**Background**

Small warehouses and factories want to move and stack pallets at night and between shifts without a driver. Their dealers ask for an autonomous pallet stacker that a person on foot can also drive. The maker builds warehouse trucks in small series. It has no press shop, and a few fitters assemble each truck by hand.

**Goals**

- Carry 1,600 kg with its centre 600 mm from the fork face.
- Set that load on a rack beam 2.5 m high, lifting at 0.12 m/s or faster.
- Travel at 1.5 m/s with full load.
- Work 8 hours on one charge, with ten full-height lifts and 1 km of travel an hour, and recharge without help.
- Find its way without changes to the floor.
- Stop for people in its path, whichever way it travels, to ISO 3691-4.
- Let dealers change wheels, battery, lift drive and electronics on site with hand tools and a hoist.

**Constraints**

- 120 trucks a year.
- Pallets are 800 x 1,200 mm to EN 13698-1, entered from the 800 mm end. Each has two openings 227 mm wide and 100 mm high beside a 145 mm middle block, with no cross boards on the floor.
- Neighbouring pallets may stand only 50 mm apart.
- The empty truck rides in customers' goods lifts: at most 2.4 m long, 1.2 m wide, 2.6 m high and 1,500 kg.
- The battery is 24 V, in a DIN 43535 B tray of 212 x 624 x 627 mm, as dealers stock it.
- Dry indoor halls with level concrete floors.

---

**Where the load can stand**

The load's moment decides the layout. A counterbalanced truck has about 1,250 mm of body left behind 1,150 mm forks. With front wheels 100 mm behind the fork face, 1,600 kg x 700 / 525 mm needs over 2,100 kg of truck just to balance. The goods lift allows 1,500 kg.

So the truck needs legs under the load. Legs outside the pallet would fit a 1.2 m width, but not a 50 mm gap. I put them inside the pallet's openings, under the forks. The load axle lies 735 mm from the fork face, beyond the load's centre, so no ballast is needed. The price is a track of only 380 mm.

**Leg, roller and fork in 100 mm**

Each leg is a solid S355 bar, 130 x 50 mm. The forks are 6 mm channels, 182 x 55 mm, that drop over the legs with their tops at 86 mm. That leaves 14 mm under the pallet's boards and 19 mm or more beside the blocks, or 9 mm where heel plates stiffen the root.

Load rollers 85 mm in diameter stand 1 mm below the forks' top, in windows. One roller a leg would carry about 890 kg, so each leg has two on a rocker. I estimate 445 kg on each, against a rating of 600 kg.

- Leg at its root: 8.7 kN x 791 mm on a section modulus of 54,200 mm³ gives 127 MPa; S355 this thick yields at 335.
- Fork at its root: 7.85 kN x 600 mm = 4.7 kN m. Two 12 mm bars inside and two heel plates outside bring the section to about 1.35 million mm⁴, so the lower edge sees about 120 MPa, where even S235 yields at 235.

**Reaching 2.5 m through a 2.6 m door**

A single-stage mast would stand about 2.9 m high. I use two stages. Two rams push the inner mast up 1,422 mm, and two leaf chains double that at the carriage. The lowered mast is 1,925 mm high, and the forks reach 86 + 2,844 = 2,930 mm.

With a carriage of about 138 kg and an inner mast of about 182 kg, each ram carries (2 x 1,738 + 182) x 9.81 / 2 = 18 kN. On a 40 mm bore that is 143 bar; the power pack gives 200. Its 10.6 l/min moves the rams at 70 mm/s and the forks at 140 mm/s.

Buckling sizes the rod. At full stroke it stands 1,484 mm free. Taken as pinned at both ends, a 32 mm rod buckles at 48 kN, only 2.7 times the load. A 36 mm rod holds 78 kN, or 4.3 times; I want at least 3.5.

Each chain carries 8.5 kN against a breaking load of 44.5 kN, 5.2 times as much; ISO 3691-1 asks for 5. The carriage's rollers stand 350 mm apart, so the load presses 15.7 kN x 714 / 350 / 2 = 16 kN on each, against 45 kN static. On 26 mm of tread the contact pressure in the mast profile is about 800 MPa, and it bears 990. Noses on the carriage meet the inner mast's pulley plates 8 mm above full lift, so it can't run out.

**One wheel that drives, steers and brakes**

A motor that swivels with the wheel would flex its power leads through 180°. I stand the 2.3 kW motor on the deck, on the steering axis, and let the gearbox swivel beneath it on a crossed roller ring. A helical pair, 20:75, and a spiral bevel pair, 7:43, give 23:1.

At 3,250 rpm the 230 mm wheel runs at 1.7 m/s. Its rated 150 N m gives 1,300 N. Rolling resistance at 2% of 2,900 kg needs about 570 N.

Steering on the spot needs most torque if the castor carries nothing: 11 kN x 0.6 x 23 mm = 152 N m. The 32 N m gear motor gives about 165 N m through 18:96 teeth. That is under a tenth to spare on a guessed friction, without the slew ring's own drag. Both have to be measured, and a stronger gear motor chosen if they take more.

The helical pair's centres depend on the deck, and welding would move them. The seats of slew ring and motors are therefore milled after the drive end has been welded.

The spring brake's 16 N m becomes 3,200 N at the floor, but this wheel carries only about 560 kg and, at a cautious friction of 0.5 instead of steering's 0.6, grips to 2,750 N. From 1.7 m/s the truck then needs about 1.5 m to stop, and the scanners' fields have to cover that plus the way run while scanner, controller and brake respond.

**Seeing people and walls**

A navigation scanner at the top reads the building itself, above the lowered mast. It stands on an arm that is welded to the gantry's beam, so the control box's cover comes off without moving it.

Two safety scanners hang in the bumper's front corners and look through a slot 36 mm high. A pressure-sensitive edge runs round below them. Forks first, a sensor in each fork tip watches 300 mm ahead, so the controller holds that direction to 0.3 m/s.

**Taking over by hand**

A tiller linked to the wheel would sweep through the walkway in automatic travel. This one steers by wire: an angle sensor reads it, a spring centres it, and a gas spring raises it. Two switches allow driving only at a middle pitch, and a belly button guards the person walking ahead of it.

**Power and wiring**

A lithium iron phosphate battery of 270 Ah stores 6.5 kWh. Ten lifts an hour take about 280 W on average at 50% efficiency, 1 km of travel about 230 W, and the electronics 120 W. That makes 5.0 kWh in 8 hours.

Two 400 A contactors in series cut the drives. Charging contacts on the side stay dead until docked. Supply and signals climb inside the gantry's posts. The carriage's cable runs over a sheave on one chain pulley, at the chain's own radius, so both keep step.

**Plate, covers and bought parts**

At 120 a year and without presses, the frame is laser- and flame-cut plate, welded. Large covers are 4 mm ABS, thermoformed on one-sided tools, which asks for draft and generous radii. Grips and tiller trim are sintered in PA12, and gear housings are milled from aluminium. Dash and tray are drawn for injection moulding, which is a lot of tooling for this volume; thermoforming or sintering them has to be costed before release. Motors, bearings, wheels, pump and sensors are catalogue parts that dealers can order.

**Building and servicing it**

The drive end is welded and milled, then joined to legs and mast. Running gear and gearbox follow; the gearbox is set with shims on the bench. Next come carriage and inner mast, rams, chains, electrics, covers and tiller. The gantry arrives complete and takes two screws a side, and the lid over the battery goes on last.

Five screws free the drive wheel once the truck is jacked up. The traction motor lifts out with its pinion. The battery lifts out by its ears after the lid and two keepers are off. The power pack comes out on its own plate.

**Check against the brief**

- 1,600 kg at 600 mm: met by static calculation in forks, legs, chains and rams. Fatigue at the welds of leg roots and heel plates is still to be worked out. The mast's welds and the wear of its tracks are to be tested.
- Lift: met, 2.93 m at 0.14 m/s.
- Travel: met with the drive end leading, 1.7 m/s. Forks first it is 0.3 m/s.
- 8 hours: 5.0 of 6.5 kWh by estimate, to be tested. Docking is to be tested too.
- Pallets and gaps: met in size. Nothing beyond the fork face is wider than the pallet. Steering in with 9 mm beside the heel plates is to be tested.
- Size and mass: met, 2,130 x 1,040 x 2,275 mm and 1,300 kg.
- Battery tray: met, with 3 mm of play on each side.
- Navigation without floor changes: to be tested. The raised mast and load hide part of the scanner's view.
- Stopping for people: missed forks first. The tip sensors see only what is straight ahead of the forks, not the truck's full width, and they rise with the forks. Before release this direction needs safety scanners that cover the full width and stay low when the forks rise; where they can see past the load has to be worked out. Drive end first, stopping distances and safety circuits are to be tested to ISO 3691-4.
- Driving on foot: met in layout. ISO 3691-1 allows 6 km/h (1.67 m/s) by tiller, so the controllers must cap the 1.7 m/s there. By calculation the grips reach 1,206 mm at most, and the screen's lowest edge is at 1,311 mm, which leaves 105 mm for a hand; ISO 13854 asks for 100. With the screen 160 mm lower, a grip would touch its case beyond about 80° of swing to its side, at 12° to 20° of pitch. The brake is on there, but a hand could be pinched.
- Service on site: provided for in the layout, to be tried with dealers.

Two weak spots remain. With a load at full height the truck tips sideways at roughly 5°, so it needs the level floor and a tilt test. A curve of 3.4 m radius at 1.7 m/s, or 0.85 m/s² sideways, would tip it too. While the forks are more than 300 mm up, the controllers therefore hold travel to 0.5 m/s and steering to 30°. The tightest curve then has a radius of 2.1 m and asks 0.12 m/s². This cap is to be tested with the load raised. The castor is unsprung, and its shims must come out as the drive tyre wears. A bump under it takes grip and braking off the drive wheel, so the least wheel load needs working out, and the castor a spring if the truck then stops too late.

The model doesn't have the forks-first safety scanners yet.

design.py (build123d, millimetres) builds the pieces and their assembly, and ends with product, the parts list, where each made piece names the folder of its shop programs. Part 1 of 6:

FILE: design.py
"""Autonomous pallet stacker for 1600 kg. x runs along the forks from the fork face, y across, z up from the floor.
Plates and covers are drawn from the truck's datum, turned pieces about z, the gearbox about the steering axis, the tiller about its pin."""
import functools
import math

from build123d import *


UP = (Align.CENTER, Align.CENTER, Align.MIN)
DOWN = (Align.CENTER, Align.CENTER, Align.MAX)
NEAR, FAR = SIDES = (-1, 1)
X, Y, Z = Vector(1, 0, 0), Vector(0, 1, 0), Vector(0, 0, 1)
PITCH = {3: 0.5, 4: 0.7, 5: 0.8, 6: 1, 8: 1.25, 10: 1.5, 12: 1.75, 16: 2, 18: 2.5}
CORE = {3: 2.5, 4: 3.3, 5: 4.2, 6: 5, 8: 6.8, 10: 8.5, 12: 10.2, 16: 14, 18: 15.5}
CLEAR = {3: 3.4, 4: 4.5, 5: 5.5, 6: 6.6, 8: 9, 10: 11, 12: 13.5, 16: 17.5}
DOWEL_GRIP = 0.03  # holes for pressed dowels are reamed this much under
PANEL_HOLE = 22.5  # IEC 60947-5-1, size D22


def facing(point, way, x=None):
    """A place whose z points along way: the seat of a screw head or of a fitting."""
    return Location(Plane(origin=point, z_dir=way, x_dir=x))


def polar(r, degrees, centre=(0, 0)):
    return (centre[0] + r * math.cos(math.radians(degrees)), centre[1] + r * math.sin(math.radians(degrees)))


def circle_of(seat, r, count, first=0):
    """Places on a bolt circle round a seat."""
    return [seat * Pos(*polar(r, first + 360 * k / count)) for k in range(count)]


def corners_of(seat, dx, dy):
    return [seat * Pos(i * dx / 2, k * dy / 2) for i in SIDES for k in SIDES]

# ---------------------------------------------------------------- covers
BODY_HALF = 400
NOSE_X, NOSE_R, NOSE_TURN, NOSE_CORNER, NOSE_FLAT = -878, 1504, 11.7, 104, 12  # the apron's plan; skirt and bumper run beside it
COVER_T, SLEEVE_HOLE = 4, 8.2  # formed ABS, screwed down on sleeves
HOOD_HALF, HOOD_FOOT, HOOD_BACK = 378, 245, -564
HOOD_TOP, HOOD_SLOPE = 948, 5  # the flat top, at its back edge
HOOD_LEVELS = (600, 700, 765, 880)
HOOD_ROWS = [  # y, skirt x, ledge z, well x, x at the four levels, brow x, drop of the top; the tiller clears the hood at every swing and pitch
    (0, -864, 336, -686, -696, -722, -760, -749, -732, 0),
    (55, -863, 336, -688, -698, -723, -760, -749, -731, 0),
    (110, -860, 340, -700, -709, -730, -759, -747, -729, 0),
    (160, -855, 350, -722, -726, -738, -758, -742, -725, 0),
    (205, -850, 361, -738, -738, -742, -756, -737, -719, 0),
    (245, -844, 373, -750, -746, -745, -753, -729, -711, 0),
    (280, -838, 386, -756, -749, -746, -749, -721, -701, 0),
    (310, -832, 401, -757, -749, -746, -745, -711, -687, 5),
    (335, -824, 412, -757, -748, -745, -739, -700, -671, 9),
    (355, -810, 420, -756, -747, -742, -730, -688, -656, 12),
    (372, -784, 428, -753, -744, -733, -716, -674, -642, 15),
    (385, -746, 436, -732, -726, -710, -692, -655, -626, 24)]
HOOD_SEAM = (255, 4, 2)  # y, half width and depth of the creases that run from the dash's corners over the brow
HOOD_SCREWS = [(-618, 330), (-797, 122)]  # x, y: on the top and on the ledge
CUP_HOLE, CUP_FLANGE, CUP_T = 16, 22, 1  # the screws lie sunk in cup washers, as formed dimples would lock the hood on its tool
STOP_BUTTON, ANTENNA = (-618, -247), (-818, 162)
APRON_FOOT, APRON_BACK, APRON_LIP = 150, -765, 12
APRON_ROWS = [(0, 348), (45, 348), (80, 348), (100, 346), (130, 322), (170, 292), (205, 277), (245, 276), (285, 276), (315, 276), (340, 276), (362, 276), (378, 276), (390, 276), (396.5, 276), (399, 276)]  # y, top
APRON_TONGUE = (-800, 86)  # where its deck ends beside the tiller
NOTCH_X, NOTCH_R = -784, 76  # the round opening that hood and apron leave for the tiller
APRON_SCREW_Z, APRON_SCREW_TURN = 172, 9
CHEEK_DEEP, CHEEK_EDGE, CHEEK_FOOT, CHEEK_BACK = 21, 26, 72, -585
CHEEK_OUTLINE = [(-762, 30), (-762, 470, 1200), (-712, 740, 1200), (-663, 914, 90), (-540, 947)]  # the tiller's head passes over its top corner at full lock
CHEEK_SCREWS, CHEEK_DIMPLE = [(-626, 753), (-626, 200)], 6
LID_FRONT, LID_BACK, LID_FOOT, LID_HALF, LID_TOP, LID_SLOPE, LID_PLAY = -561, -179, 825, 378, 946, 3, 12
LID_ROWS = [(-580, 0, 0), (-540, 0, 0), (-480, 0, 0), (-420, 0, 0), (-390, 0, 2), (-350, 0, 38), (-300, 1, 72), (-250, 2, 86), (-215, 4, 86), (-200, 4, 86), (-188, 7, 88), (-176, 24, 96)]  # x, drop of the shoulders, of the middle
TRAY_AT, TRAY, TRAY_CUP, TRAY_T, TRAY_RIM_Z = (-495, -52), (84, 196), 64, 2, 0.15
DASH_OUTLINE = [(0, 762), (130, 762, 600), (246, 779, 45), (280, 872, 30), (268, 908, 18), (0, 908)]  # y, z of one half
DASH_RIM, DASH_SINK, DASH_T = 9, 10, 3
DASH_POCKETS = [(128, 186, -728), (196, 250, -712)]  # y from, to, x of the floor
DASH_POCKET_Z = (802, 884)

# ---------------------------------------------------------------- chassis
SIDE_T, SIDE_BEND, SIDE_FRONT, SIDE_BACK, SIDE_RETURN = 8, 10, -572, -144, 50
SIDE_FOOT, SIDE_TOP, SIDE_HORN = 36, 883, 920
INSIDE_HALF = BODY_HALF - SIDE_T
CAP_FRONT, CAP_TOP, CAP_FALL, CAP_T = -488, 927, 4, 3
SIDE_SCREWS = [(-452, 110), (-181, 60)]  # x, z
LEG_Z0, LEG_Z1, LEG_W, LEG_ROOT, LEG_TIP = 26, 76, 130, -56, 870
LEG_BEVEL, LEG_ROOT_FACE = 40, 4  # the double bevel of the butt weld that joins a leg to the cross member
CROSS_FRONT = -210
DECK_HOLES = [(-492, -362), (-590, -20)]  # to screw the deck down on the mill
BULKHEAD_X, BULKHEAD_T, BULKHEAD_FOOT, FLOOR_T = -462, 20, 56, 20
MAST_WALL_T = 15
DECK_Z, DECK_T, SPOT_FACE = 329, 15, 0.5  # its seats are milled when the drive end has been welded
DECK_TOP = DECK_Z + DECK_T
SKIRT_IN, SKIRT_T, SKIRT_TOP, SILL_Z, SILL_T = 24, 8, 200, 45, 15
HOOD_LUG_W, HOOD_LUG_T = 24, 8
CASTOR_AT, CASTOR_D, CASTOR_W, CASTOR_TRAIL = (-660, 250), 150, 50, 35
CASTOR_SHIM_T, CASTOR_SHIMS = 2, 2  # they set the drive wheel's share of the load, and come out as its tyre wears
CASTOR_Z = SKIRT_TOP - CASTOR_SHIMS * CASTOR_SHIM_T
CASTOR_PLATE, CASTOR_HOLES = (136, 108), (105, 80)  # EN 12532 plate, size 3
CASTOR_SCREWS = corners_of(facing((*CASTOR_AT, CASTOR_Z - 8), -Z, X), *CASTOR_HOLES)
CHARGE_SEAT = facing((-330, BODY_HALF, 300), Y, X)  # charging contacts on the far side
CHARGE_SCREWS, CHARGE_POLE = corners_of(CHARGE_SEAT * Pos(0, 0, 14), 130, 90), 24
CHARGE_POLES = [CHARGE_SEAT * Pos(0, k * CHARGE_POLE) for k in SIDES]
POLE_COLLAR_D, POLE_COLLAR_L, POLE_LUG_T, POLE_LUG_L = 24, 18, 3, 40  # each stud passes the wall in an insulating collar of its own
POLE_D, POLE_SHOULDER, POLE_THREAD_L, POLE_WASHER = 18, POLE_COLLAR_L + 2, 18, (10.5, 23, 2.5)  # its copper shoulder stands proud of the collar: nut and spring washer clamp the lug metal to metal
AXLE_X, TANDEM, LOAD_D, LOAD_W = 735, 90, 85, 80
ROCKER_T, ROCKER_GAP, ROCKER_HALF, ROCKER_H, ROCKER_Z, ROCKER_PIN = 8, 2, 91, 46, 50, 20
ROCKER_BUSH, ROCKER_SEAT, ROCKER_FLANGE, ROCKER_FLANGE_T, ROCKER_SCREW_R = 22, 25, 48, 4, 17.5  # the screws are sunk, 4 clear of the forks' bars
ROCKER_OUT = LOAD_W / 2 + ROCKER_GAP + ROCKER_T
AXLE_CLIP = (19, 24, 1.2)  # DIN 471: groove, outside, thickness
ROCKER_SWING = 5.3  # until its corner meets the pocket's end
POCKET_HALF = (ROCKER_HALF + 2, ROCKER_OUT + 4)
ROCKER_SEATS = [facing((AXLE_X, k * LEG_W / 2, ROCKER_Z), Y * k, X) for k in SIDES]  # on a leg
ROCKER_SCREWS = [screw for seat in ROCKER_SEATS for screw in circle_of(seat * Pos(0, 0, ROCKER_FLANGE_T), ROCKER_SCREW_R, 2)]

# ---------------------------------------------------------------- bumper
BAND_PLAN = (-935, 1750, 13.4, 85, 6)  # front, radius, its half angle, corner, flat between them
BAND_TAIL, BAND_TOTAL, BAND_T, BAND_FOOT, BUMPER_TOP, BUMPER_TOP_T = 160, 110.5, 3, 106, 194, 4
BUMPER_BACK, BUMPER_GAP, BUMPER_DECK_T, BUMPER_DECK_OUT = -611, 5, 10, 14
BUMPER_HOLES = [Pos(x, side * y, BUMPER_TOP) for x, y in ((-889, 244), (-684, 414)) for side in SIDES]
EDGE_Z, EDGE_OUT, EDGE_H, EDGE_RAIL = 54.5, 28, 22, (10, 25, 2)  # the safety edge's middle, reach and height; depth, height and web of its carrier rail
EDGE_BACKING_T, EDGE_SCREW_COUNT = 6, 10  # a flat bar round the deck backs the rail over its whole height
BUMPER_DECK_Z = SILL_Z + SILL_T
BUMPER_SCREWS = [Pos(-905, side * 176, BUMPER_DECK_Z + BUMPER_DECK_T) for side in SIDES]
SILL_SCREWS = [facing((-690, side * 435, SILL_Z), -Z) for side in SIDES]
SCANNER_SEATS = [facing((-832, side * 428, BUMPER_TOP - BUMPER_TOP_T), -Z, X) for side in SIDES]
SCANNER_SCREWS = [seat * Pos(x, 0, -BUMPER_TOP_T) * Rot(180, 0, 0) for seat in SCANNER_SEATS for x in (-18, 18)]

# ---------------------------------------------------------------- mast, carriage and forks
STROKE = 1422  # of the rams; the chains double it
OVERRUN = 8  # of the carriage up to its top stop
MAST_TOP, RAIL_TOP = 1925, 1780
RAIL_BACK, RAIL_DEEP, RAIL_W, RAIL_T, RAIL_OUT, LIP_W = -174, 104, 44, 16, 349, 16
RAIL_X, LIP_OUT = RAIL_BACK + RAIL_DEEP / 2, RAIL_OUT + LIP_W
INNER_X, INNER_DEEP, INNER_W, INNER_T, INNER_Y = -102, 100, 42, 14, 288
INNER_BACK = INNER_X - INNER_DEEP / 2
INNER_FOOT, INNER_RELIEF = 86, 185
GUIDE_D, GUIDE_W, GUIDE_BORE, GUIDE_PLAY = 71.6, 28, 30, 0.3  # mast rollers: 16.4 kN each at the rated load, 800 MPa on 26 of tread and 900 with a shock; the mast profile bears 990
GUIDE_L = GUIDE_W + 0.7  # the hub's thrust pad stands proud of the tyre
GUIDE_SHIM, GUIDE_SHIM_D = 2, 42  # DIN 988 shims behind each hub, 0 to 4, set the side play on the welded mast
TOP_PIN_D, TOP_PIN_SCREW_R, TOP_PIN_PULL = 40, 26, 10  # the thread in its head takes a puller
TOP_ROLLER_Z, FOOT_ROLLER_Z, CARRIAGE_ROLLER_Z = 1889, 115, (115, 465)
TOP_ROLLER_Y = INNER_Y + INNER_T + GUIDE_PLAY + GUIDE_L
FOOT_ROLLER_Y = RAIL_OUT - RAIL_T - GUIDE_PLAY - GUIDE_L
CARRIAGE_ROLLER_Y = INNER_Y - INNER_T - GUIDE_PLAY - GUIDE_L
TOP_PINS = [facing((INNER_X, side * RAIL_OUT, TOP_ROLLER_Z), Y * side, X) for side in SIDES]
TOP_PIN_SCREWS = [seat * Pos(0, k * TOP_PIN_SCREW_R, 5) for seat in TOP_PINS for k in SIDES]
RAIL_HEAD_T = 15
STIFFENER = (16, 32, 1710)  # thick, wide, from z
CROSSBAR_Z, CROSSBAR, CROSSBAR_HALF = 1710, (40, 60), 340
GUARD_SCREWS = [facing((RAIL_BACK - CROSSBAR[0], side * 284, CROSSBAR_Z + 42), -X) for side in SIDES]  # top fixings for a mast guard
BRIDGE_T, BRIDGE_FRONT, BRIDGE_BACK, BRIDGE_EDGE = 40, -214, -269, 6
BRIDGE_HOLES = [Pos((BRIDGE_FRONT + BRIDGE_BACK) / 2, side * 90, MAST_TOP) for side in SIDES]  # to screw it down on the mill
BRACKET_Y, BRACKET_T, BRACKET_BACK, BRACKET_FOOT, PULLEY_PLATE_FOOT = 222, 20, -126, 82, 1800
PASSING_GAP = 6  # between the carriage's brackets and the pulleys and their plates, which they pass; each weldment holds 2
TIE_T, TIE_HALF, TIE_Z = 15, 280, ((100, 200), (1682, 1752))  # across the inner mast; the upper tie takes the rams' offset from the chains as a pull, so the tracks bow less than 0.2
GUSSET_FOOT = 1775  # gussets join bridge and pulley plates to the tracks' backs
CATCH_X, CATCH_Z = INNER_BACK + 5, PULLEY_PLATE_FOOT - STROKE - OVERRUN  # the brackets' noses meet the pulley plates: the carriage can't leave the mast (ISO 3691-1)
CHAIN_D, PULLEY_AT, PULLEY_R, PULLEY_W = 12, (-153, 1876), 39, 26
CHAIN_Y = BRACKET_Y - PASSING_GAP - PULLEY_W / 2
STRAP_R, STRAP_T, STRAP_W, STRAP_ARC = 47, 4, 44, (70, 165)  # a guard strap 3 over each pulley's flanges keeps chain and cable in their grooves
CHAIN_GROOVE, SHEAVE_W, SHEAVE_SCREW_R, CARRIAGE_CABLE = 21, 11, 27, 6  # the far pulley carries a sheave for the carriage's cable
SHEAVE = facing((PULLEY_AT[0], CHAIN_Y - PULLEY_W / 2, PULLEY_AT[1]), -Y, X)
CHAIN_LUG_Z, CHAIN_LUG_T = 220, 20
ANCHORS = [Pos(PULLEY_AT[0] - PULLEY_R, side * CHAIN_Y, CROSSBAR_Z) for side in SIDES] + [Pos(PULLEY_AT[0] + PULLEY_R, side * CHAIN_Y, CHAIN_LUG_Z) for side in SIDES]
RAM_X, RAM_Y, RAM_D, RAM_BORE = -118, 378, 50, 40
ROD_D, ROD_GAP = 36, 0.25  # an ISO 3320 rod, stout against buckling at full stroke, and its room in the gland
RAMS = [Pos(RAM_X, side * RAM_Y) for side in SIDES]
ROD_SCREWS = [ram * Pos(0, 0, MAST_TOP - 17) for ram in RAMS]
RAM_SEAT_Z, RAM_BASE_H, PISTON_H, COLLAR_H, GLAND_D, GLAND_TOP = 262, 40, 40, 31, 50, 1830
COLLAR_D, COLLAR_SOCKET, GLAND_THREAD, BASE_PILOT, GLAND_PILOT, PILOT_D = 56, 12, 45, 8, 6, RAM_BORE - 0.06  # base and gland are centred in the honed bore
ROD_BUSH_D, ROD_BUSH_L, WIPER_D, WIPER_H = 40, 20, 46, 7  # both are pressed into the gland's head from above
PISTON_SPIGOT_D, PISTON_SPIGOT_H, PISTON_SPIGOT_PLAY = 20, 8, 0.1  # centres the piston in the rod's foot
CUP_SEAL, CUP_GROOVE, WEAR_RING, WEAR_RING_Z = (30, RAM_BORE, 7), (15, 23), (37, 8), (2.5, 27)  # the piston's U-cup and its groove; bore, width and places of its wear rings
LEAK_PORT, LEAK_TURN = facing((COLLAR_D / 2, 0, 11), X, -Z), 30  # vents the room over the piston to the tank, and faces the rail's back lip
RAM_SEAT_T, RAM_SPIGOT, PORT_PITCH, BONDED_SEAL_T = 20, 20.5, 1.5, 1.5
RAM_DOWEL, RAM_DOWEL_R, RAM_DOWEL_L = 5, 19, 20  # keeps the ram from turning in its seat
BARREL_Z = RAM_SEAT_Z + RAM_BASE_H
GLAND_Z = BARREL_Z + PISTON_H + STROKE  # the piston stops here
ROD_Z = BARREL_Z + PISTON_H
ROD_SOCKET_L, ROD_SOCKET_LEAD, ROD_FOOT_THREAD = PISTON_SPIGOT_H + 1, 0.6, 32  # from the rod's foot
ROD_BUSH_Z = GLAND_TOP - GLAND_Z - WIPER_H - ROD_BUSH_L  # from the gland's nose
HOSE_Z = 212
CLAMP_Z, CLAMP_H, CLAMP_T = 1796, 34, 3
CLAMP_SCREWS = [facing((RAIL_BACK + RAIL_DEEP + STIFFENER[0] / 2, side * (LIP_OUT + CLAMP_T), CLAMP_Z + CLAMP_H / 2 + k * 9), Y * side) for side in SIDES for k in SIDES]
SWITCH_SEATS = [facing((RAIL_BACK + RAIL_DEEP - RAIL_T / 2, -LIP_OUT, z), -Y, X) for z in (205, 610)]  # they sense the carriage plate's back across 6 mm
SWITCH_SCREWS = [seat * Pos(0, k * 10, 7) for seat in SWITCH_SEATS for k in SIDES]
CLIP_Z, FLAG_CLIP_Z, CLIP_Y, CLIP_T = (950, 1210, 1470), (1006, 1107), 335, 6
CLIP_SEATS = [Pos(RAIL_BACK, side * CLIP_Y, z) for z in CLIP_Z for side in SIDES] + [Pos(RAIL_BACK, -CLIP_Y, z) for z in FLAG_CLIP_Z]
CLIP_SCREW = facing((-CLIP_T, 0, 0), -X)
MAST_CABLE_Y = 292
CARRIAGE_T, CARRIAGE_HALF, CARRIAGE_Z = 40, 390, (22, 340)
FORK_L, FORK_W, FORK_H, FORK_T, FORK_BEND, FORK_TOP, FORK_Y = 1150, 182, 55, 6, 14, 86, 190  # for EUR pallets, EN 13698-1
FORK_NOSE, FORK_WINDOW, HEEL_L, HEEL_T, FORK_BAR = 1035, (657, 822, 50), 228, 10, (12, 40, 468)
FORK_BAR_END = (1000, 10)  # x and height: inside the fork's side each bar runs on past the window, and tapers out
HEEL_H, HEEL_CORNER, HEEL_EDGE = 60, 18, 5
NOSE_T, NOSE_EDGE = 50, 12
TIP_SEAT, TIP_D, TIP_L, TIP_SUNK = facing((FORK_L, 0, 58), X), 18, 36, 2
TIP_RIM, TIP_RIM_T, TIP_BORE = 21, 2, 22  # its rim seats in a counterbore
FORK_WAYS = [facing((-CARRIAGE_T, side * 112, 71), -X) for side in SIDES]  # its cable lies in the fork's inner corner
PALLET_CAMERA = facing((-CARRIAGE_T, 0, 250), -X, Y)
PALLET_CAMERA_SCREWS = [PALLET_CAMERA * Pos(k * 58, 0, 5) for k in SIDES]
WIRE_AT = (-92, 0, LEG_Z1)  # draw-wire encoder
WIRE_SCREWS = [Pos(*WIRE_AT) * Pos(0, k * 42, 5) for k in SIDES]

# ---------------------------------------------------------------- drive unit, about the steering axis
DRIVE_X, DRIVE_Y = -644, -240
DRIVE = Pos(DRIVE_X, DRIVE_Y)
WHEEL_D, WHEEL_W = 230, 90
WHEEL_AXIS = facing((0, 0, WHEEL_D / 2), Y, X)  # its z is the distance from the wheel's middle
HELICAL_M, HELIX, PINION_TEETH, WHEEL_TEETH, BEVEL_TEETH, HELICAL_Z, HELICAL_W = 2, 15, 20, 75, (7, 43), 249, 20
GEAR_CLIP = (18, 23, 1.2)  # DIN 471: groove, outside, thickness
BACKLASH, GEAR_BORE, GEAR_KEY = 0.12, 19, (6, 2.8)  # DIN 6885 keyway: width, depth
LAY_Y = HELICAL_M * (PINION_TEETH + WHEEL_TEETH) / 2 / math.cos(math.radians(HELIX))
LAY = Pos(0, LAY_Y)
BEVEL_RATIO = BEVEL_TEETH[1] / BEVEL_TEETH[0]
STEER_M, STEER_TEETH, RING_TEETH, RING_W, STEER_ANGLE = 2.5, 18, 96, 17, 75
SENSE_ANGLE, SENSE_PILOT, STEER_PILOT = -15, 52, 40  # a second pinion on the ring gear turns the wheel's angle encoder
STEER_AT, SENSE_AT = (polar(STEER_M * (STEER_TEETH + RING_TEETH) / 2, angle) for angle in (STEER_ANGLE, SENSE_ANGLE))
SLEW = (90, 210, 25, 147.5, 112, 187)  # crossed roller ring: bore, outside, width, rollers' circle, inner and outer screw circles
SLEW_RECESS, PILOT_PLAY = 2, 0.05  # slew ring, motors, ring gear, lid and pan each sit on a pilot or on dowels: the helical pair's centres hold to 0.15
SLEW_Z = DECK_Z + SLEW_RECESS - SLEW[2]
RING_Z, RING_BOSS, RING_PILOT = SLEW_Z - RING_W - 1, 2, (80, 3)
STEER_Z = RING_Z + 3
GEAR_LID_T, PAN_FLOOR, PAN_Z, PAN_R, CHAMBER_R = 14, 10, 236, 92, 82
GEAR_LID_TOP = RING_Z - RING_BOSS
GEAR_LID_Z = GEAR_LID_TOP - GEAR_LID_T
MOTOR_SEAL, MOTOR_WAY = (50, 65, 8), 54  # DIN 3760; seal and lid pass the pinion, 45.4 over its tips, so the motor lifts out with it
SEAL_SLEEVE_BORE, SEAL_SLEEVE_H = 24.97, 16  # on the motor's 25 shaft
MOTOR_SEAL_Z, LID_POCKET, ROTOR_RELIEF = GEAR_LID_TOP - RING_PILOT[1] - 0.5, (84, 7), (30, 3)
CASE_Y, CASE_R, CASE_POCKET, CASE_POCKET_Y = (50, 135), 91, 148, 82
BEARING_30205, BEARING_30207 = (25, 52, 16.25, 15, 13), (35, 72, 18.25, 17, 15)  # bore, outside, width in all, of the cone, of the cup
CUP_GRIP = 0.04  # P7 seats in aluminium
INNER_BEARING_Y, OUTER_BEARING_Y = 77, 134  # backs of the cups
LAY_COLLAR_Z = 192
LAY_CUP_Z = (LAY_COLLAR_Z + BEARING_30205[2], HELICAL_Z - BEARING_30205[2])  # back to back: their load centres lie 49.5 apart, the bevel mesh 20 below
CARTRIDGE_D, CARTRIDGE_FOOT, CARTRIDGE_FLANGE, CARTRIDGE_FLANGE_T, CARTRIDGE_SCREW_R = 62, 194, 88, 5, 37
CARTRIDGE_TOP, GEAR_SHIM = PAN_Z + PAN_FLOOR, 1  # shim packs under the cartridge and behind the crown wheel set the bevel pair
CARTRIDGE_SEAT = CARTRIDGE_TOP - CARTRIDGE_FLANGE_T - GEAR_SHIM
LAY_NUT = (17, 28, 5)  # DIN 981 KM 3: thread, outside, height
CROWN_Y, FLANGE_Y = (100, 128), (30, 46)
CROWN_SEAT, CROWN_KEY_L = 30.04, 25  # shrunk on, H7/s6: fit and key together carry the peak torque; its shim is picked before, by gauging from the shaft's shoulder to the layshaft's bore
CONE_SEATS = (35.02, 25.01)  # ground, m6 for the inner cone and k5 for the outer
CROWN_PULLS, COVER_JACKS = circle_of(Pos(0, 0, CROWN_Y[1] - 4), 40, 3, 60), circle_of(Pos(0, 0, CASE_Y[1] + 10), 83, 2, 90)  # M8 for a puller; M6 for two of the cover's screws, which jack it off with the outer cone
DRAIN = Pos(0, 64, CASE_Y[1] + 10)  # the box's faces are closed with flange sealant
FILLER = facing((-PAN_R, LAY_Y - 8, HELICAL_Z + 7), -X)  # filled until it runs over here, with 0.7 l: the helical pair dips 2 mm
BREATHER, BREATHER_WAY = facing((-PAN_R, LAY_Y - 8, GEAR_LID_Z + GEAR_LID_T / 2), -X), 53  # it opens into the lid's pocket over the wheel's hub, out of the splash
OIL_WAYS, OIL_WAY_D, OIL_WAY_FOOT = [Pos(side * 54, 94, PAN_Z + PAN_FLOOR) for side in SIDES], 12, 154  # oil runs down them and air up
MOTOR_D, MOTOR_H, MOTOR_PILOT, MOTOR_FLANGE, BRAKE_H, BRAKE_D = 150, 230, 160, 12, 57.4, 128
MOTOR_Z, MOTOR_FACES = DECK_TOP - SPOT_FACE, [((0, 0), 208), (STEER_AT, 80)]
SLEW_SCREWS = circle_of(facing((0, 0, SLEW_Z + 8.6), -Z, X), SLEW[5] / 2, 6)
MOTOR_SCREWS = circle_of(Pos(0, 0, MOTOR_Z + MOTOR_FLANGE), SLEW[5] / 2, 4, 45)
RING_SCREWS = circle_of(facing((0, 0, GEAR_LID_Z + 8.5), -Z, X), SLEW[4] / 2, 6)
PAN_SCREWS = [facing((side * x, y, PAN_Z + 9), -Z) for x, y in ((30, -68), (74, -25), (78, 32)) for side in SIDES]
PAN_RIM_SCREWS = [facing((*polar(CHAMBER_R + 5, angle, (0, LAY_Y)), PAN_Z), -Z) for angle in (42, 74, 106, 138)]
PAN_DOWELS, PAN_DOWEL = [facing((side * 82, 4, PAN_Z), -Z) for side in SIDES], 8
LID_SLOT_L, LID_SLOT_W = 10, PAN_DOWEL + 0.06  # the lid takes the first dowel in a reamed hole, the second in a slot that points at it
LID_SLOT_PLACE = 0.02  # plus or minus, on each of its flanks
CARTRIDGE_SCREWS = circle_of(LAY * Pos(0, 0, CARTRIDGE_TOP), CARTRIDGE_SCREW_R, 4, 45)
SENSE_SCREWS = circle_of(Pos(*SENSE_AT, DECK_TOP + 4) * Rot(0, 0, SENSE_ANGLE), 35, 2, 90)
CASE_SCREWS = [Pos(side * 56, y, PAN_Z + PAN_FLOOR) for side in SIDES for y in (68, 120)]
COVER_SCREWS = circle_of(WHEEL_AXIS * Pos(0, 0, CASE_Y[1] + 10), 83, 6)
WHEEL_SCREWS = circle_of(WHEEL_AXIS * Pos(0, 0, FLANGE_Y[0] - 12) * Rot(180, 0, 0), 38, 5)
STEER_SCREWS = circle_of(facing((*STEER_AT, DECK_Z), -Z, (*polar(1, STEER_ANGLE), 0)), 28, 4, 45)
BRAKE_SCREWS = circle_of(Pos(0, 0, MOTOR_Z + MOTOR_H + BRAKE_H), 56, 3, 90)
ENCODER_SCREWS = circle_of(Pos(0, 0, MOTOR_Z + MOTOR_H + BRAKE_H + 3), 36, 2)

# ---------------------------------------------------------------- tiller
TILLER_X, TILLER_PIN_X, TILLER_PIN_Z, TILLER_RANGE = -794, -832, 410, 70
SWING_RANGE = 90  # to the steel stops, which it meets before the covers; the wheel follows by wire, and is at full lock from 85
TILLER = Pos(TILLER_PIN_X, 0, TILLER_PIN_Z)
SWING_X = TILLER_X - TILLER_PIN_X  # the swing axis, from the pin
HOUSING_D, HOUSING_H, SPINDLE_D, SPINDLE_BORE, SENSOR_H, END_PLATE_T = 62, 55, 30, 12, 16, 6
STOP_Z, STOP_T, STOP_R, STOP_NOSE, STOP_PIN = DECK_Z + 4, 12, 50, 20, 16  # the swing's stops, for 200 N m
CONSOLE_R = 80  # closes the hood's notch from below
HOUSING_Z = DECK_Z - HOUSING_H
SPINDLE_Z = HOUSING_Z - SENSOR_H - 0.2
CENTRING_Y, CENTRING_Z = (40, 190), (SPINDLE_Z - END_PLATE_T + SKIRT_TOP + DECK_T) / 2  # a spring from the end plate's arm to the castor shelf centres the tiller, with 6 N m at full lock
CENTRING_WIRE, CENTRING_D, CENTRING_COILS, CENTRING_FREE, HOOK_PIN, HOOK_NECK = 2.5, 20, 36, 125, (6, 30), 4
HOOK_REACH = (HOOK_NECK + CENTRING_WIRE) / 2  # from a pin's axis to the wire of the hook behind it
CENTRING_L = CENTRING_Y[1] - CENTRING_Y[0] + 2 * HOOK_REACH
YOKE_Z, YOKE_T, BARREL_R, BARREL_HALF, TILLER_PIN_D, LUG_T = 358, 8, 42, 48, 16, 15
LUG_Y = BARREL_HALF + 1.1
ZONE_Y, ZONE_D, ZONE_DEEP, ZONE_ANGLE = 25, 14, 6, -73  # switches behind the pin brake while they look into the barrel's rim: into a hole at this angle above 63 degrees of pitch
ZONE_SLOT = (-14, 18)  # and into a slot between these heights, from 20 degrees to well past the upright stop
ZONE_FACE, ZONE_L, ZONE_LUG_X, ZONE_LUG_T, ZONE_LUG_W = BARREL_R + 1.2, 30, 50, 6, 16  # IEC 60947-5-2, M8 x 1
TRACK_R, TRACK_START, TRACK_PIN, TRACK_DEEP = 30, -10, 16, 13  # the stop pins' tracks in the barrel, for 900 N on the grips
PITCH_STOP_L, PITCH_STOP_PROUD = 32, 4  # with the dome off, their threads pull them out and free the arm
GAS_FOOT, GAS_HEAD, GAS_PIN = (-22, -20), (10, 250), 8  # the gas spring's eyes from the pin
ARM_L, ARM_WALL, HEAD_LEAN = 520, 6, 9
ARM_ROWS = [(-10, 37, 46), (10, 37, 46), (34, 36, 42), (60, 34, 35), (100, 32, 30), (160, 30, 28), (250, 29, 28), (340, 29, 28), (410, 29, 28), (470, 30, 30), (523, 31, 34)]  # z, half depth, half width
HEAD = TILLER * Pos(0, 0, ARM_L) * Rot(0, HEAD_LEAN, 0)
NECK_ROWS = [(-10, 31, 33), (14, 31, 36), (38, 31, 43), (62, 29, 56), (86, 21, 66)]
WING_ROWS = [(0, 80, 0, 27, 32), (50, 86, 12, 27, 31), (96, 99, 19, 27, 28), (137, 117, 29, 26, 26), (167, 143, 56, 25, 23), (180, 178, 82, 21, 17), (183, 216, 88, 12, 9)]  # y, z, heading, half depth, half height
GRIP_ROWS = [(36, 124, 0, 24, 34), (62, 120, 4, 23, 20), (92, 123, 14, 21, 16), (127, 136, 26, 20, 15), (154, 158, 56, 19, 14), (167, 188, 76, 18, 16), (172, 216, 98, 17, 19), (157, 241, 148, 17, 17), (122, 255, 167, 16, 16), (86, 262, 180, 16, 16)]
TRIM_WALL = 2.5  # sintered nylon
THROTTLE_AT, BUTTERFLY_Y, MIDDLE_HALF = (4, 262), (46, 85), 45
BELLY_HINGE, BELLY_FOOT, BELLY_KNUCKLE, BELLY_PIN = (-33, 15), 5, 28, (4, 35)  # from the throttle shaft; the flap's front edge rests on the housing's collar
BELLY_SWING, PLUNGER_X, PLUNGER_TIP = 4.4, 5, 33  # until its back edge meets the housing, it presses the switch's plunger in by 3
GRIP_RIBS, GRIP_RIB = 12, (26, 2.5)  # under each hand bar: count; diameter and width
DOME_ROWS = [(-44, -22, 119, 72), (-22, -42, 119, 73), (0, -47, 117, 73), (22, -41, 110, 72), (38, -22, 99, 65), (50, 4, 85, 48), (56, 26, 70, 26)]  # z, x from, to, half width
GRIP_SCREWS = [Pos(0, side * 80, 131) for side in SIDES]
HOUSING_SCREWS = [Pos(0, side * 22, 124) for side in SIDES]
THROTTLE_SCREWS = [facing((44.5, side * 18, THROTTLE_AT[1] - 12), X) for side in SIDES]  # through key pad and housing
END_SCREWS = circle_of(facing((TILLER_X, 0, SPINDLE_Z - END_PLATE_T), -Z, Y), 10.5, 2)
SENSOR_SCREWS = circle_of(facing((TILLER_X, 0, HOUSING_Z - SENSOR_H + 7), -Z, X), 26, 2)
DOME_SCREWS = [Pos(TILLER_PIN_X + 70, side * 40, YOKE_Z + YOKE_T + 10) for side in SIDES]

# ---------------------------------------------------------------- gantry, control box and screen
POST_X, POST_DEEP, POST_W, POST_T, POST_CORNER, POST_OUT, POST_Z = -527, 60, 100, 5, 8, 440, (952, 2090)
POST_FRONT, POST_BACK, POST_Y, POST_CABLE_Y = POST_X - POST_DEEP / 2, POST_X + POST_DEEP / 2, POST_OUT - POST_W / 2, 354
FOOT_W, FOOT_Z, PAD_T, POST_SCREW_Z, POST_WAY_Z = 30, 690, 10, (735, 835), 1990
STRIP_Y, STRIP, TAB_Y, TAB, TAB_Z = 421, (4, 22), 425, (4, 14, 55), (935, 1590)  # an edge strip up each post's front, and two tabs on its back
STRIP_SCREWS = [facing((POST_FRONT - STRIP[0], side * STRIP_Y, z), -X) for side in SIDES for z in (1560, 1610)]
TIE_SCREWS = [facing((POST_FRONT, side * 400, z), -X) for side in SIDES for z in (1030, 1560)]  # they hold the cables' tie mounts inside the posts
BOX_T, BOX_FACE, BOX_KNEE, BOX_TOP, BOX_FOOT, BOX_BEVEL = 2, -783, -733, 2145, 1743, 55
BOX_SEAM = POST_FRONT - 1
on_face = lambda y, z: facing((BOX_FACE, y, z), -X, -Y)
on_side = lambda side, x, z: facing((x, side * POST_OUT, z), Y * side, X * -side)
BUTTONS = [on_face(y, 1990) for y in (240, 135, 30)]
SHOULDERS = [facing((-636, side * (POST_OUT - BOX_BEVEL / 2), BOX_TOP - BOX_BEVEL / 2), (0, side, 1)) for side in SIDES]
BLANKS = [on_face(y, 1890) for y in (240, 135, 30)] + [on_side(side, -636, 1782) for side in SIDES] + SHOULDERS
SPEAKER = on_face(-142, 1940)
BEACONS = [on_side(side, -634, 2012) for side in SIDES]
PROJECTORS = [on_side(side, -632, 1877) for side in SIDES] + [facing((-700, 118, BOX_FOOT), -Z, -Y)]
LAMP_WAYS = [seat * Pos(0, 22) for seat in PROJECTORS]
POST_WAYS = [facing((POST_X, side * (POST_OUT - POST_W), POST_WAY_Z), Y * -side) for side in SIDES]
inside_box = lambda seat, x=0, y=0: seat * Pos(x, y, -BOX_T) * Rot(180, 0, 0)
SPEAKER_SCREWS = [inside_box(SPEAKER, k * 32, k * 32) for k in SIDES]
BEACON_SCREWS = [inside_box(seat, *polar(29, angle)) for seat in BEACONS for angle in (60, 180, 300)]
PROJECTOR_SCREWS = [inside_box(seat, k * 12) for seat in PROJECTORS for k in SIDES]
FACE_SCREWS, FACE_WASHER = [on_face(side * 365, 1822) for side in SIDES], (6.4, 18, 1.6)
TOP_SCREWS = [Pos(-640, side * 268, BOX_TOP) for side in SIDES]
BEAM_H, BEAM_T, BEAM_HALF, LIDAR_ARM, LIDAR_ARM_X = 40, 4, 395, (90, 16), (-695, -523)  # they carry the lidar on the posts, clear of the cover
PLINTH_Z = POST_Z[1] + BEAM_H + LIDAR_ARM[1]
LIDAR, LIDAR_D, HEIGHT = Pos(-647, 0, PLINTH_Z), 92, 2275
PLINTH_T, PEDESTAL_T, PEDESTAL_KNEE, PEDESTAL_TOP = 3, 1.5, 2196, 2243
PEDESTAL_FOOT = [(-718, 49), (-668, 129), (-560, 129), (-520, 65)]  # x, y of one half
PEDESTAL_ROOF = [(-704, 28), (-674, 76), (-566, 76), (-541, 36)]
LIDAR_SCREWS = circle_of(LIDAR * facing((0, 0, -LIDAR_ARM[1]), -Z, X), 34, 4, 45)
PEDESTAL_SCREWS = [facing((x, side * PEDESTAL_FOOT[1][1], BOX_TOP + 19), Y * side) for side in SIDES for x in (-646, -578)]
CAMERA_X, CAMERA_Z, CAMERA_HALF = (-784, -742), 2168, 33
CAMERA_SCREWS = [facing((-756, side * (CAMERA_HALF + 2), CAMERA_Z + k * 7), Y * side) for side in SIDES for k in (-1, 0, 1)]
SCREEN_TILT, SCREEN_CASE, SCREEN_T, DISPLAY, DISPLAY_AT = 20, (342, 198, 48), 1.5, (262, 172), -26
SCREEN = Pos(-654, 349, 1422) * Rot(0, SCREEN_TILT, 0) * facing((0, 0, 0), -X, -Y)  # its lowest edge stays 100 over the tiller's grips, so that no hand is pinched
SCREEN_ARM_Y, DISPLAY_DEEP = 378, 38  # the mode key's cable passes behind the display
SCREEN_ARM, SCREEN_ARM_AT = (60, 140, 3), (POST_FRONT, SCREEN_ARM_Y, 1396)
SCREEN_WAY = facing((POST_FRONT, SCREEN_ARM_Y, SCREEN.position.Z - 16), -X)
SCREEN_SWITCHES = [SCREEN * Pos(138, y) for y in (42, -42)]
DISPLAY_SCREWS = corners_of(SCREEN * Pos(DISPLAY_AT, 0, -SCREEN_CASE[2] - 3) * Rot(180, 0, 0), 200, 110)

# ---------------------------------------------------------------- electrics and power pack
PANEL_T, RACK_T = 8, 6
PANEL_X, RACK_X = BULKHEAD_X - PANEL_T, POST_FRONT - RACK_T
PILLAR_D, PILLAR_L = 14, RACK_X - BOX_FACE - BOX_T
on_panel = lambda y, z: facing((PANEL_X, y, z), -X, -Y)
on_rack = lambda y, z: facing((RACK_X, y, z), -X, -Y)
PANEL_SCREWS = corners_of(on_panel(-125, 590), 400, 330)
RACK_SCREWS = corners_of(on_rack(0, 1930), 2 * 412, 240)
BATTERY_X, BATTERY = -318, (212, 624, 627)  # DIN 43535 B
BATTERY_AT, BATTERY_TOP = Pos(BATTERY_X, 0, LEG_Z1), LEG_Z1 + BATTERY[2]
UNITS = {  # seat, width, height, depth
    "Traction controller": (on_panel(-220, 680), 160, 130, 70), "Pump controller": (on_panel(-30, 680), 140, 120, 60), "Steering controller": (on_panel(-240, 490), 120, 90, 45),
    "Main contactor": (on_panel(-110, 520), 50, 70, 62), "Line contactor": (on_panel(-30, 520), 50, 70, 62), "Charge contactor": (on_panel(50, 520), 50, 70, 62),
    "Fuse holder": (on_panel(-60, 440), 110, 36, 36), "Battery plug": (facing((BATTERY_X + 20, 130, BATTERY_TOP), Z, Y), 70, 110, 36),
    "Navigation computer": (on_rack(170, 1900), 200, 140, 62), "Safety controller": (on_rack(-40, 1880), 110, 100, 90), "Network switch": (on_rack(-240, 1870), 130, 90, 40), "Converter": (on_rack(-200, 2020), 150, 80, 38)}
UNIT_FOOT = 4

UNIT_SCREWS = {name: [seat * Pos(k * (wide / 2 + 7), k * (high / 2 - 9), UNIT_FOOT) for k in SIDES] for name, (seat, wide, high, _) in UNITS.items()}
BAY_UNITS, BOX_UNITS = ([name for name, unit in UNITS.items() if math.isclose(unit[0].position.X, x)] for x in (PANEL_X, RACK_X))
BAY_SCREWS, BOX_SCREWS = ([seat for name in names for seat in UNIT_SCREWS[name]] for names in (BAY_UNITS, BOX_UNITS))
BOARD, BOARD_T, STANDOFF = (110, 70), 1.6, 10
BOARD_SEAT = on_rack(20, 2030) * Pos(0, 0, STANDOFF)
BOARD_HOLES, BOARD_SUPPLY, BOARD_SIGNALS, BOARD_PLUGS = (100, 60), (44, -6), (0, -26), [(-40 + 10 * k, 26) for k in range(9)]
BRACKET_SCREWS = [facing((RACK_X - 4, seat.position.Y + k * 10, 2078), -X) for seat in TOP_SCREWS for k in SIDES]
STAY_T, STAY_PLAY, KEEPER_T = 10, 3, 6  # stays guide the battery at its foot and its top; keepers hold it down
KEEPER_SCREWS = [Pos(k * 40, BATTERY[1] / 2 + 30) for k in SIDES]  # from the battery's middle, on the far side
BATTERY_ENDS = [Pos(BATTERY_X, 0) * Rot(0, 0, 90 - 90 * side) for side in SIDES]
BATTERY_SCREWS = [end * seat * Pos(0, 0, BATTERY_TOP + KEEPER_T) for end in BATTERY_ENDS for seat in KEEPER_SCREWS]
PACK_PLATE_T = 10  # the pack comes out with its plate, toward the hood
PACK_AT, PACK_BLOCK_Z = (BULKHEAD_X - PACK_PLATE_T - 70, 225), 588
SLACK_PORT = facing((40, -62, 19), -Y)  # the rams bear 18 bar with empty forks and 7 once these are set down: under 10, a switch ends lowering before the chains go slack
PACK_PLATE_SCREWS = [facing((BULKHEAD_X, PACK_AT[1] + k * 41, PACK_BLOCK_Z + 19), X) for k in SIDES]
PACK_SCREWS = [facing((BULKHEAD_X - PACK_PLATE_T, PACK_AT[1] + k * 82, PACK_BLOCK_Z + 75), -X) for k in SIDES]
BULKHEAD_WAYS = [facing((BULKHEAD_X, y, z), -X) for y, z in ((357, 520), (355, 440), (355, 365))]  # hose, charging leads, the mast's cables
MAST_WALL_WAYS = [facing((RAIL_BACK - MAST_WALL_T, y, z), -X) for y, z in ((70, LEG_Z1 + 14), (MAST_CABLE_Y, 300))]  # the height encoder's cable runs under the inner mast's tie
DECK_WAY, BUMPER_CABLE_Z = (-520, 30), 128


# ================================================================ features
def at_x(x):
    return Plane.YZ.offset(x)


def at_y(y):
    """Sketches in x and z; it extrudes toward -y."""
    return Plane.XZ.offset(-y)


def at_z(z):
    return Plane.XY.offset(z)


def profile(points, plane=Plane.XY):
    """A closed sketch through corners (u, v) or (u, v, radius)."""
    if sum(a[0] * b[1] - b[0] * a[1] for a, b in zip(points, [*points[1:], points[0]])) < 0:
        points = points[::-1]
    face = Face(Wire.make_polygon([p[:2] for p in points]))
    for u, v, radius in (p for p in points if len(p) == 3):
        face = face.fillet_2d(radius, [face.vertices().sort_by_distance((u, v, 0))[0]])
    return plane * face


def mirrored(half, about="v"):
    """A symmetric outline from one half: v, or u, changes its sign."""
    other = [(p[0], -p[1], *p[2:]) if about == "v" else (-p[0], p[1], *p[2:]) for p in half[::-1]]
    return half + [p for p in other if p not in half]


def window(u0, u1, v0, v1, radius, plane=Plane.XY):
    return profile([(u, v, radius) if radius else (u, v) for u, v in ((u0, v0), (u1, v0), (u1, v1), (u0, v1))], plane)


def spun(points):
    """Revolves corners (radius, z) about z."""
    return revolve(profile(points, Plane.XZ), Axis.Z)


def block(x0, x1, y0, y1, z0, z1, mode=Mode.ADD):
    with Locations(((x0 + x1) / 2, (y0 + y1) / 2, (z0 + z1) / 2)):
        return Box(abs(x1 - x0), abs(y1 - y0), abs(z1 - z0), mode=mode)


def round_bar(d, z0, z1, at=Location(), mode=Mode.ADD):
    with Locations(at * Pos(0, 0, min(z0, z1))):
        return Cylinder(d / 2, abs(z1 - z0), align=UP, mode=mode)


def holes(seats, d, depth, start=0):
    """Plain holes from start to depth below each seat."""
    with Locations(*[seat * Pos(0, 0, -start) for seat in seats]):
        Cylinder(d / 2, depth - start, align=DOWN, mode=Mode.SUBTRACT)


def tapped(seats, d, start, length):
    """Blind threads that begin start below each seat, with the tap drill's hole under them."""
    holes(seats, d, start + length, start)
    holes(seats, CORE[d], start + length + 3 * PITCH[d], start)


def pointed(seats, d, depth):
    """Blind holes that end in the drill's point."""
    holes(seats, d, depth)
    with Locations(*[seat * Pos(0, 0, -depth) for seat in seats]):
        Cone(0, d / 2, 0.3 * d, align=DOWN, mode=Mode.SUBTRACT)


def sunk(seats, d, depth):
    """Through holes, countersunk for ISO 10642 heads."""
    with Locations(*seats):
        CounterSinkHole(CLEAR[d] / 2, 1.12 * d, depth, 90)


def edge_from(start, middle, end, straight):
    return Edge.make_line(start, end) if straight else Edge.make_three_point_arc(start, middle, end)


def track(start, heading, moves):
    """Edges from a point and heading: a length runs straight, (radius, degrees) turns left, or right if negative."""
    edges, here = [], Vector(*start)
    for move in moves:
        if isinstance(move, tuple):
            side = math.copysign(90, move[1])
            centre = polar(move[0], heading + side, (here.X, here.Y))
            middle, end = (Vector(*polar(move[0], heading - side + move[1] * f, centre)) for f in (0.5, 1))
            heading += move[1]
        else:
            middle, end = None, here + Vector(*polar(move, heading))
        edges.append(edge_from(here, middle, end, middle is None))
        here = end
    return edges


def beside(edges, left):
    """The same track, moved to its left."""
    return [edge_from(*(e.position_at(f) + Z.cross(e.tangent_at(f)) * left for f in (0, 0.5, 1)), e.geom_type == GeomType.LINE) for e in edges]


def between(a, b, plane=Plane.XY):
    """The sketch between two tracks."""
    ends = [Edge.make_line(a[k].position_at(-k), b[k].position_at(-k)) for k in (0, -1)]
    face = Face(Wire([*a, *b, *ends]))
    return plane * (face if face.normal_at().Z > 0 else -face)


def strip(edges, t, plane=Plane.XY):
    """The section of a bent sheet whose one face follows the track; the metal lies to its left."""
    return between(edges, beside(edges, t), plane)


def folded(faces, hinges, t, radius, gap=0.2):
    """Plates and bends of a hollow shell, from the corners of its outer faces; the hinges say which make the piece. Other edges are left to weld."""
    own = {name for hinge in hinges for name in hinge}
    faces = {name: [Vector(p) for p in points] for name, points in faces.items()}
    mean = lambda points: sum(points, Vector()) / len(points)
    middle = mean([mean(points) for points in faces.values()])
    normals = {}
    for name, points in faces.items():
        normal = (points[1] - points[0]).cross(points[2] - points[1]).normalized()
        if normal.dot(mean(points) - middle) < 0:
            points.reverse()
            normal = -normal
        normals[name] = normal
    solids, roots = [], {}
    for name, points in (item for item in faces.items() if item[0] in own):
        lines = []
        for a, b in zip(points, points[1:] + points[:1]):
            other = next((o for o, ps in faces.items() if o != name and a in ps and b in ps), None)
            half = math.tan(math.radians(normals[name].get_angle(normals[other])) / 2) if other is not None else 0
            bent = (name, other) in hinges or (other, name) in hinges
            way = (b - a).normalized()
            lines.append((a + normals[name].cross(way) * ((radius + t) * half if bent else t * half + gap * (other in own)), way, other))
        corners = [p + u * ((q - p).cross(v).dot(normals[name]) / u.cross(v).dot(normals[name])) for (p, u, _), (q, v, _) in zip(lines[-1:] + lines, lines)]
        roots |= {(name, line[2]): (a, b) for line, a, b in zip(lines, corners, corners[1:] + corners[:1])}
        solids.append(Solid.extrude(Face(Wire.make_polygon(corners)), normals[name] * -t))
    for parent, child in hinges:
        (a, b), (c, d), normal = roots[parent, child], roots[child, parent], normals[parent]
        way = (b - a).normalized()
        a, b = a + way * (max((d - a).dot(way), 0) + t), b + way * (min((c - b).dot(way), 0) - t)  # a relief at each end
        section = Face(Wire.make_polygon([a, b, b - normal * t, a - normal * t]))
        solids.append(Solid.revolve(section, normal.get_angle(normals[child]), Axis(a - normal * (radius + t), normal.cross(normals[child]))))
    return solids


def oval(plane, half_x, half_y, n=3, draft=2):
    """A full oval that leans in by the draft on both sides of its y axis, the parting. n: 2 an ellipse, 5 nearly square; a pair if the sides differ."""
    lean, edges = math.tan(math.radians(draft)) * half_x, []
    for side, power in zip(SIDES, n if isinstance(n, tuple) else (n, n)):
        points = []
        for k in range(13):
            c, s = math.cos(math.pi * k / 12), math.sin(math.pi * k / 12)
            r = (abs(c) ** power + abs(s) ** power) ** (-1 / power)
            points.append(Vector(side * half_x * r * s, (half_y - lean * r * s) * r * c))
        ways = [Vector(way * side * half_x, -lean) * (math.pi / 12) for way in (1, -1)]
        edges.append(Edge.make_spline(points, ways, parameters=list(range(13)), scale=False))
    return plane * Wire(edges)


def smoothed(rows):
    """A loft's table with a row of the curve through its neighbours put between each two."""
    wide = [[2 * a - b for a, b in zip(*rows[:2])], *rows, [2 * b - a for a, b in zip(*rows[-2:])]]
    between_rows = [tuple((9 * (b + c) - a - d) / 16 for a, b, c, d in zip(*wide[k:k + 4])) for k in range(len(rows) - 1)]
    return [row for two in zip(rows, between_rows) for row in two] + [rows[-1]]


def ring(bore, outside, z0, z1):
    with BuildPart() as part:
        spun([(bore / 2, z0), (outside / 2, z0), (outside / 2, z1), (bore / 2, z1)])
    return part.part


# ================================================================ standard parts
@functools.cache
def make_screw(standard, d, length):
    """ISO 4762 socket, ISO 7380 button and ISO 10642 countersunk screws."""
    key = {3: 2.5, 4: 3, 5: 4, 6: 5, 8: 6, 10: 8, 12: 10, 16: 14}[d] * (1 if standard == "ISO4762" else 0.8)
    if standard == "ISO4762":
        r, top = {3: 5.5, 4: 7, 5: 8.5, 6: 10, 8: 13, 10: 16, 12: 18, 16: 24}[d] / 2, d
        head = [(d / 2, 0), (r, 0), (r, 0.9 * d), (r - 0.1 * d, d), (0, d)]
    elif standard == "ISO7380":
        r, top = {3: 5.7, 4: 7.6, 5: 9.5, 6: 10.5, 8: 14, 10: 17.5}[d] / 2, 0.55 * d
        head = [(d / 2, 0), (r, 0), (r, 0.15 * top), (0.75 * r, 0.7 * top), (0.48 * r, top), (0, top)]
    else:
        top = 0
        head = [(d / 2, -0.62 * d), (1.12 * d, 0), (0, 0)]
    with BuildPart() as screw:
        spun([(0, -length), (0.4 * d, -length), (d / 2, 0.1 * d - length), *head])
        with BuildSketch(at_z(top)):
            RegularPolygon(key / 2, 6, major_radius=False)
        extrude(amount=-(0.55 if standard == "ISO4762" else 0.33) * d, mode=Mode.SUBTRACT)
    return screw.part


def make_nut(d, flats, height):
    with BuildPart() as nut:
        with BuildSketch():
            RegularPolygon(flats / 2, 6, major_radius=False)
            Circle(d / 2, mode=Mode.SUBTRACT)
        extrude(amount=height)
    return nut.part


def make_dowel(d, length):
    with BuildPart() as pin:
        Cylinder(d / 2, length, align=UP)
        chamfer(pin.edges().filter_by(GeomType.CIRCLE), 0.6)
    return pin.part


def make_flanged_bush(bore, outside, length, flange, t):
    """The flange stands on z = 0, the sleeve hangs below."""
    with BuildPart() as bush:
        spun([(bore / 2, t - length), (outside / 2, t - length), (outside / 2, 0), (flange / 2, 0), (flange / 2, t), (bore / 2, t)])
    return bush.part


def make_circlip(groove, outside, t):
    """DIN 471, as it sits in its groove."""
    with BuildPart() as clip:
        add(ring(groove, outside, 0, t))
        block(0, outside, -groove / 10, groove / 10, 0, t, Mode.SUBTRACT)
    return clip.part


# ================================================================ covers
def bow(front, radius, turn, corner, flat, tail, total=90):
    """A plan round the drive end, from the near side to the far; inside lies to its right."""
    half = [(radius, -turn), flat, (corner, turn - total), tail]
    end = track((front, 0), 90, half)[-1].position_at(1)
    return track((end.X, -end.Y), 90 + total, [*half[:0:-1], (radius, -2 * turn), *half[1:]])


def nose(back):
    """The apron's plan, run back to that x."""
    reach = bow(NOSE_X, NOSE_R, NOSE_TURN, NOSE_CORNER, NOSE_FLAT, 1)[-1].position_at(0).X
    return bow(NOSE_X, NOSE_R, NOSE_TURN, NOSE_CORNER, NOSE_FLAT, back - reach)


def on_nose(y):
    """The apron's plan at that y, and the way inward from it."""
    edge, point = next((e, v) for e in nose(-700) for v in e.find_intersection_points(Axis((0, y, 0), X)))
    return point, edge.tangent_at(point).cross(Z)


def both_sides(rows):
    return [(-r[0], *r[1:]) for r in rows[:0:-1]] + list(rows)


def corner_cut(points):
    return [points[0], *(a + (b - a) * f for a, b in zip(points, points[1:]) for f in (0.25, 0.75)), points[-1]]


@functools.cache
def skin(sections, depth=0):
    """One smooth face lofted over a cover's sections, or the face that lies depth under it."""
    net = [corner_cut([Vector(p) for p in points]) for points in sections()]
    net = [list(row) for row in zip(*(corner_cut(column) for column in zip(*net)))]
    rows, n = len(net), len(net[0])
    way = lambda a, b, c: sum(((q - p).normalized() for p, q in ((a, b), (b, c)) if p is not q), Vector())
    inward = lambda i, k: way(net[max(i - 1, 0)][k], net[i][k], net[min(i + 1, rows - 1)][k]).cross(way(net[i][max(k - 1, 0)], net[i][k], net[i][min(k + 1, n - 1)])).normalized()
    knots = [0] * 3 + list(range(n - 2)) + [n - 3] * 3
    return Shell.make_loft([Wire([Edge.make_bspline([net[i][k] + inward(i, k) * depth for k in range(n)], knots, 3)]) for i in range(rows)]).face()


def layer(outer, inner):
    """The solid between two skins."""
    rims = [Face.make_surface_from_curves(a, b) for a, b in zip(outer.edges(), inner.edges())]
    return Solid(Shell([outer, inner, *rims])).fix()


def formed(sections, start=0, depth=COVER_T):
    return layer(skin(sections, start), skin(sections, depth))


def hood_top(x):
    return HOOD_TOP + (x - HOOD_BACK) * math.tan(math.radians(HOOD_SLOPE))


def hood_rows():
    """The hood's table with three rows put in at its crease; the last number is how far the brow is sunk."""
    middle, half, deep = HOOD_SEAM
    inner, outer = [row for row in HOOD_ROWS if row[0] < middle], [row for row in HOOD_ROWS if row[0] > middle]
    row_at = lambda y: [a + (b - a) * (y - inner[-1][0]) / (outer[0][0] - inner[-1][0]) for a, b in zip(inner[-1], outer[0])]
    return [(*row, 0) for row in inner] + [(*row_at(middle + k * half), 0 if k else deep) for k in (-1, 0, 1)] + [(*row, 0) for row in outer]


def hood_sections():
    sections = []
    for y, skirt, ledge, well, *levels, brow, drop, crease in both_sides(hood_rows()):
        run = well - skirt
        blend = max(160 - run, 0) / 4  # the ledge steepens and fades into the corner posts
        lower = [(skirt, HOOD_FOOT - 15), (skirt, ledge - 45), (skirt, ledge - 14), (skirt + 0.09 * run, ledge), (skirt + 0.3 * run, ledge + 0.02 * run + 0.3 * blend),
                 (skirt + 0.7 * run, ledge + 0.05 * run + blend), (well - 0.03 * run, ledge + 0.07 * run + 1.6 * blend), (well, ledge + 45 + 1.6 * blend)]
        top = [(x, hood_top(x) - drop - sunk_by) for x, sunk_by in ((brow + 6 + crease, crease), (brow + 24, crease), (brow + 40, 0), (HOOD_BACK + 20, 0))]
        sections.append([(x, y, z) for x, z in lower + list(zip(levels, HOOD_LEVELS)) + [(brow - 5 + crease, hood_top(brow) - drop - 20)] + top])
    return sections


@functools.cache
def on_hood(x, y):
    """The seat on the hood's top or ledge at that place."""
    point, normal = min(skin(hood_sections).find_intersection_points(Axis((x, y, 0), Z)), key=lambda hit: hit[0].Z)
    return facing(point, normal * math.copysign(1, normal.Z), X - normal * normal.X)


def hood_seats():
    return [on_hood(x, side * y) for x, y in HOOD_SCREWS for side in SIDES]


def dash_window(grow):
    return offset(profile(mirrored(DASH_OUTLINE[1:-1], "u"), at_x(-810)), grow - DASH_RIM, mode=Mode.PRIVATE)


def tiller_notch():
    """Open to the front and clear of the apron's tongue: the hood lifts off with apron and bumper in place."""
    tongue_x, tongue_y = APRON_TONGUE[0] + 2, APRON_TONGUE[1] + 2
    return profile(mirrored([(-886, tongue_y + 14), (-836, tongue_y, 40), (tongue_x, tongue_y, 10), (tongue_x + 12, NOTCH_R, 10), (NOTCH_X + NOTCH_R, NOTCH_R, NOTCH_R - 6)]), at_z(HOOD_FOOT - 5))


def make_hood():
    with BuildPart() as hood:
        add(formed(hood_sections))
        block(-900, HOOD_BACK, -HOOD_HALF, HOOD_HALF, HOOD_FOOT, 1000, Mode.INTERSECT)
        extrude(dash_window(0), 130, X, mode=Mode.SUBTRACT)
        holes(hood_seats(), CUP_HOLE, 8, -4)
        holes([on_hood(*STOP_BUTTON), on_hood(*ANTENNA)], PANEL_HOLE, 8, -4)
        extrude(tiller_notch(), 130, Z, mode=Mode.SUBTRACT)
    return hood.part


def make_hood_cup():
    """Its floor stands on the lug, at z = 0, and its flange holds the hood down."""
    r, high = CUP_HOLE / 2 - 0.2, COVER_T + 0.3
    with BuildPart() as cup:
        spun([(3.2, 0), (r, 0), (r, high), (CUP_FLANGE / 2, high), (CUP_FLANGE / 2 - 0.5, high + CUP_T), (r - CUP_T, high + CUP_T, 0.8), (r - CUP_T, CUP_T), (3.2, CUP_T)])
    return cup.part


def dash_seats(side):
    return [facing((floor, side * (y0 + y1) / 2, sum(DASH_POCKET_Z) / 2), -X) for y0, y1, floor in DASH_POCKETS]


@functools.cache
def behind_hood(depth):
    return Solid.extrude(skin(hood_sections, depth), X * 250)


def dash_walls(grow):
    """The dash's recess and its pockets, drafted toward their floors; grown by the wall, they are its back."""
    low, high = DASH_POCKET_Z
    drafted = lambda sketch, depth: extrude(sketch.face(), depth, X, taper=1, mode=Mode.PRIVATE)
    pocket = lambda y0, y1: window(y0 - grow, y1 + grow, low - grow, high + grow, 10 + grow, at_x(-810)) & dash_window(grow - 5)
    pockets = [drafted(pocket(*sorted((side * y0, side * y1))), floor + 810 + grow) for y0, y1, floor in DASH_POCKETS for side in SIDES]
    return [drafted(dash_window(grow - 3), 110) - behind_hood(DASH_SINK + grow), *pockets]


def dash_rim():
    return Solid.extrude(dash_window(DASH_RIM).face(), X * 130) & formed(hood_sections, -DASH_T, -0.15)
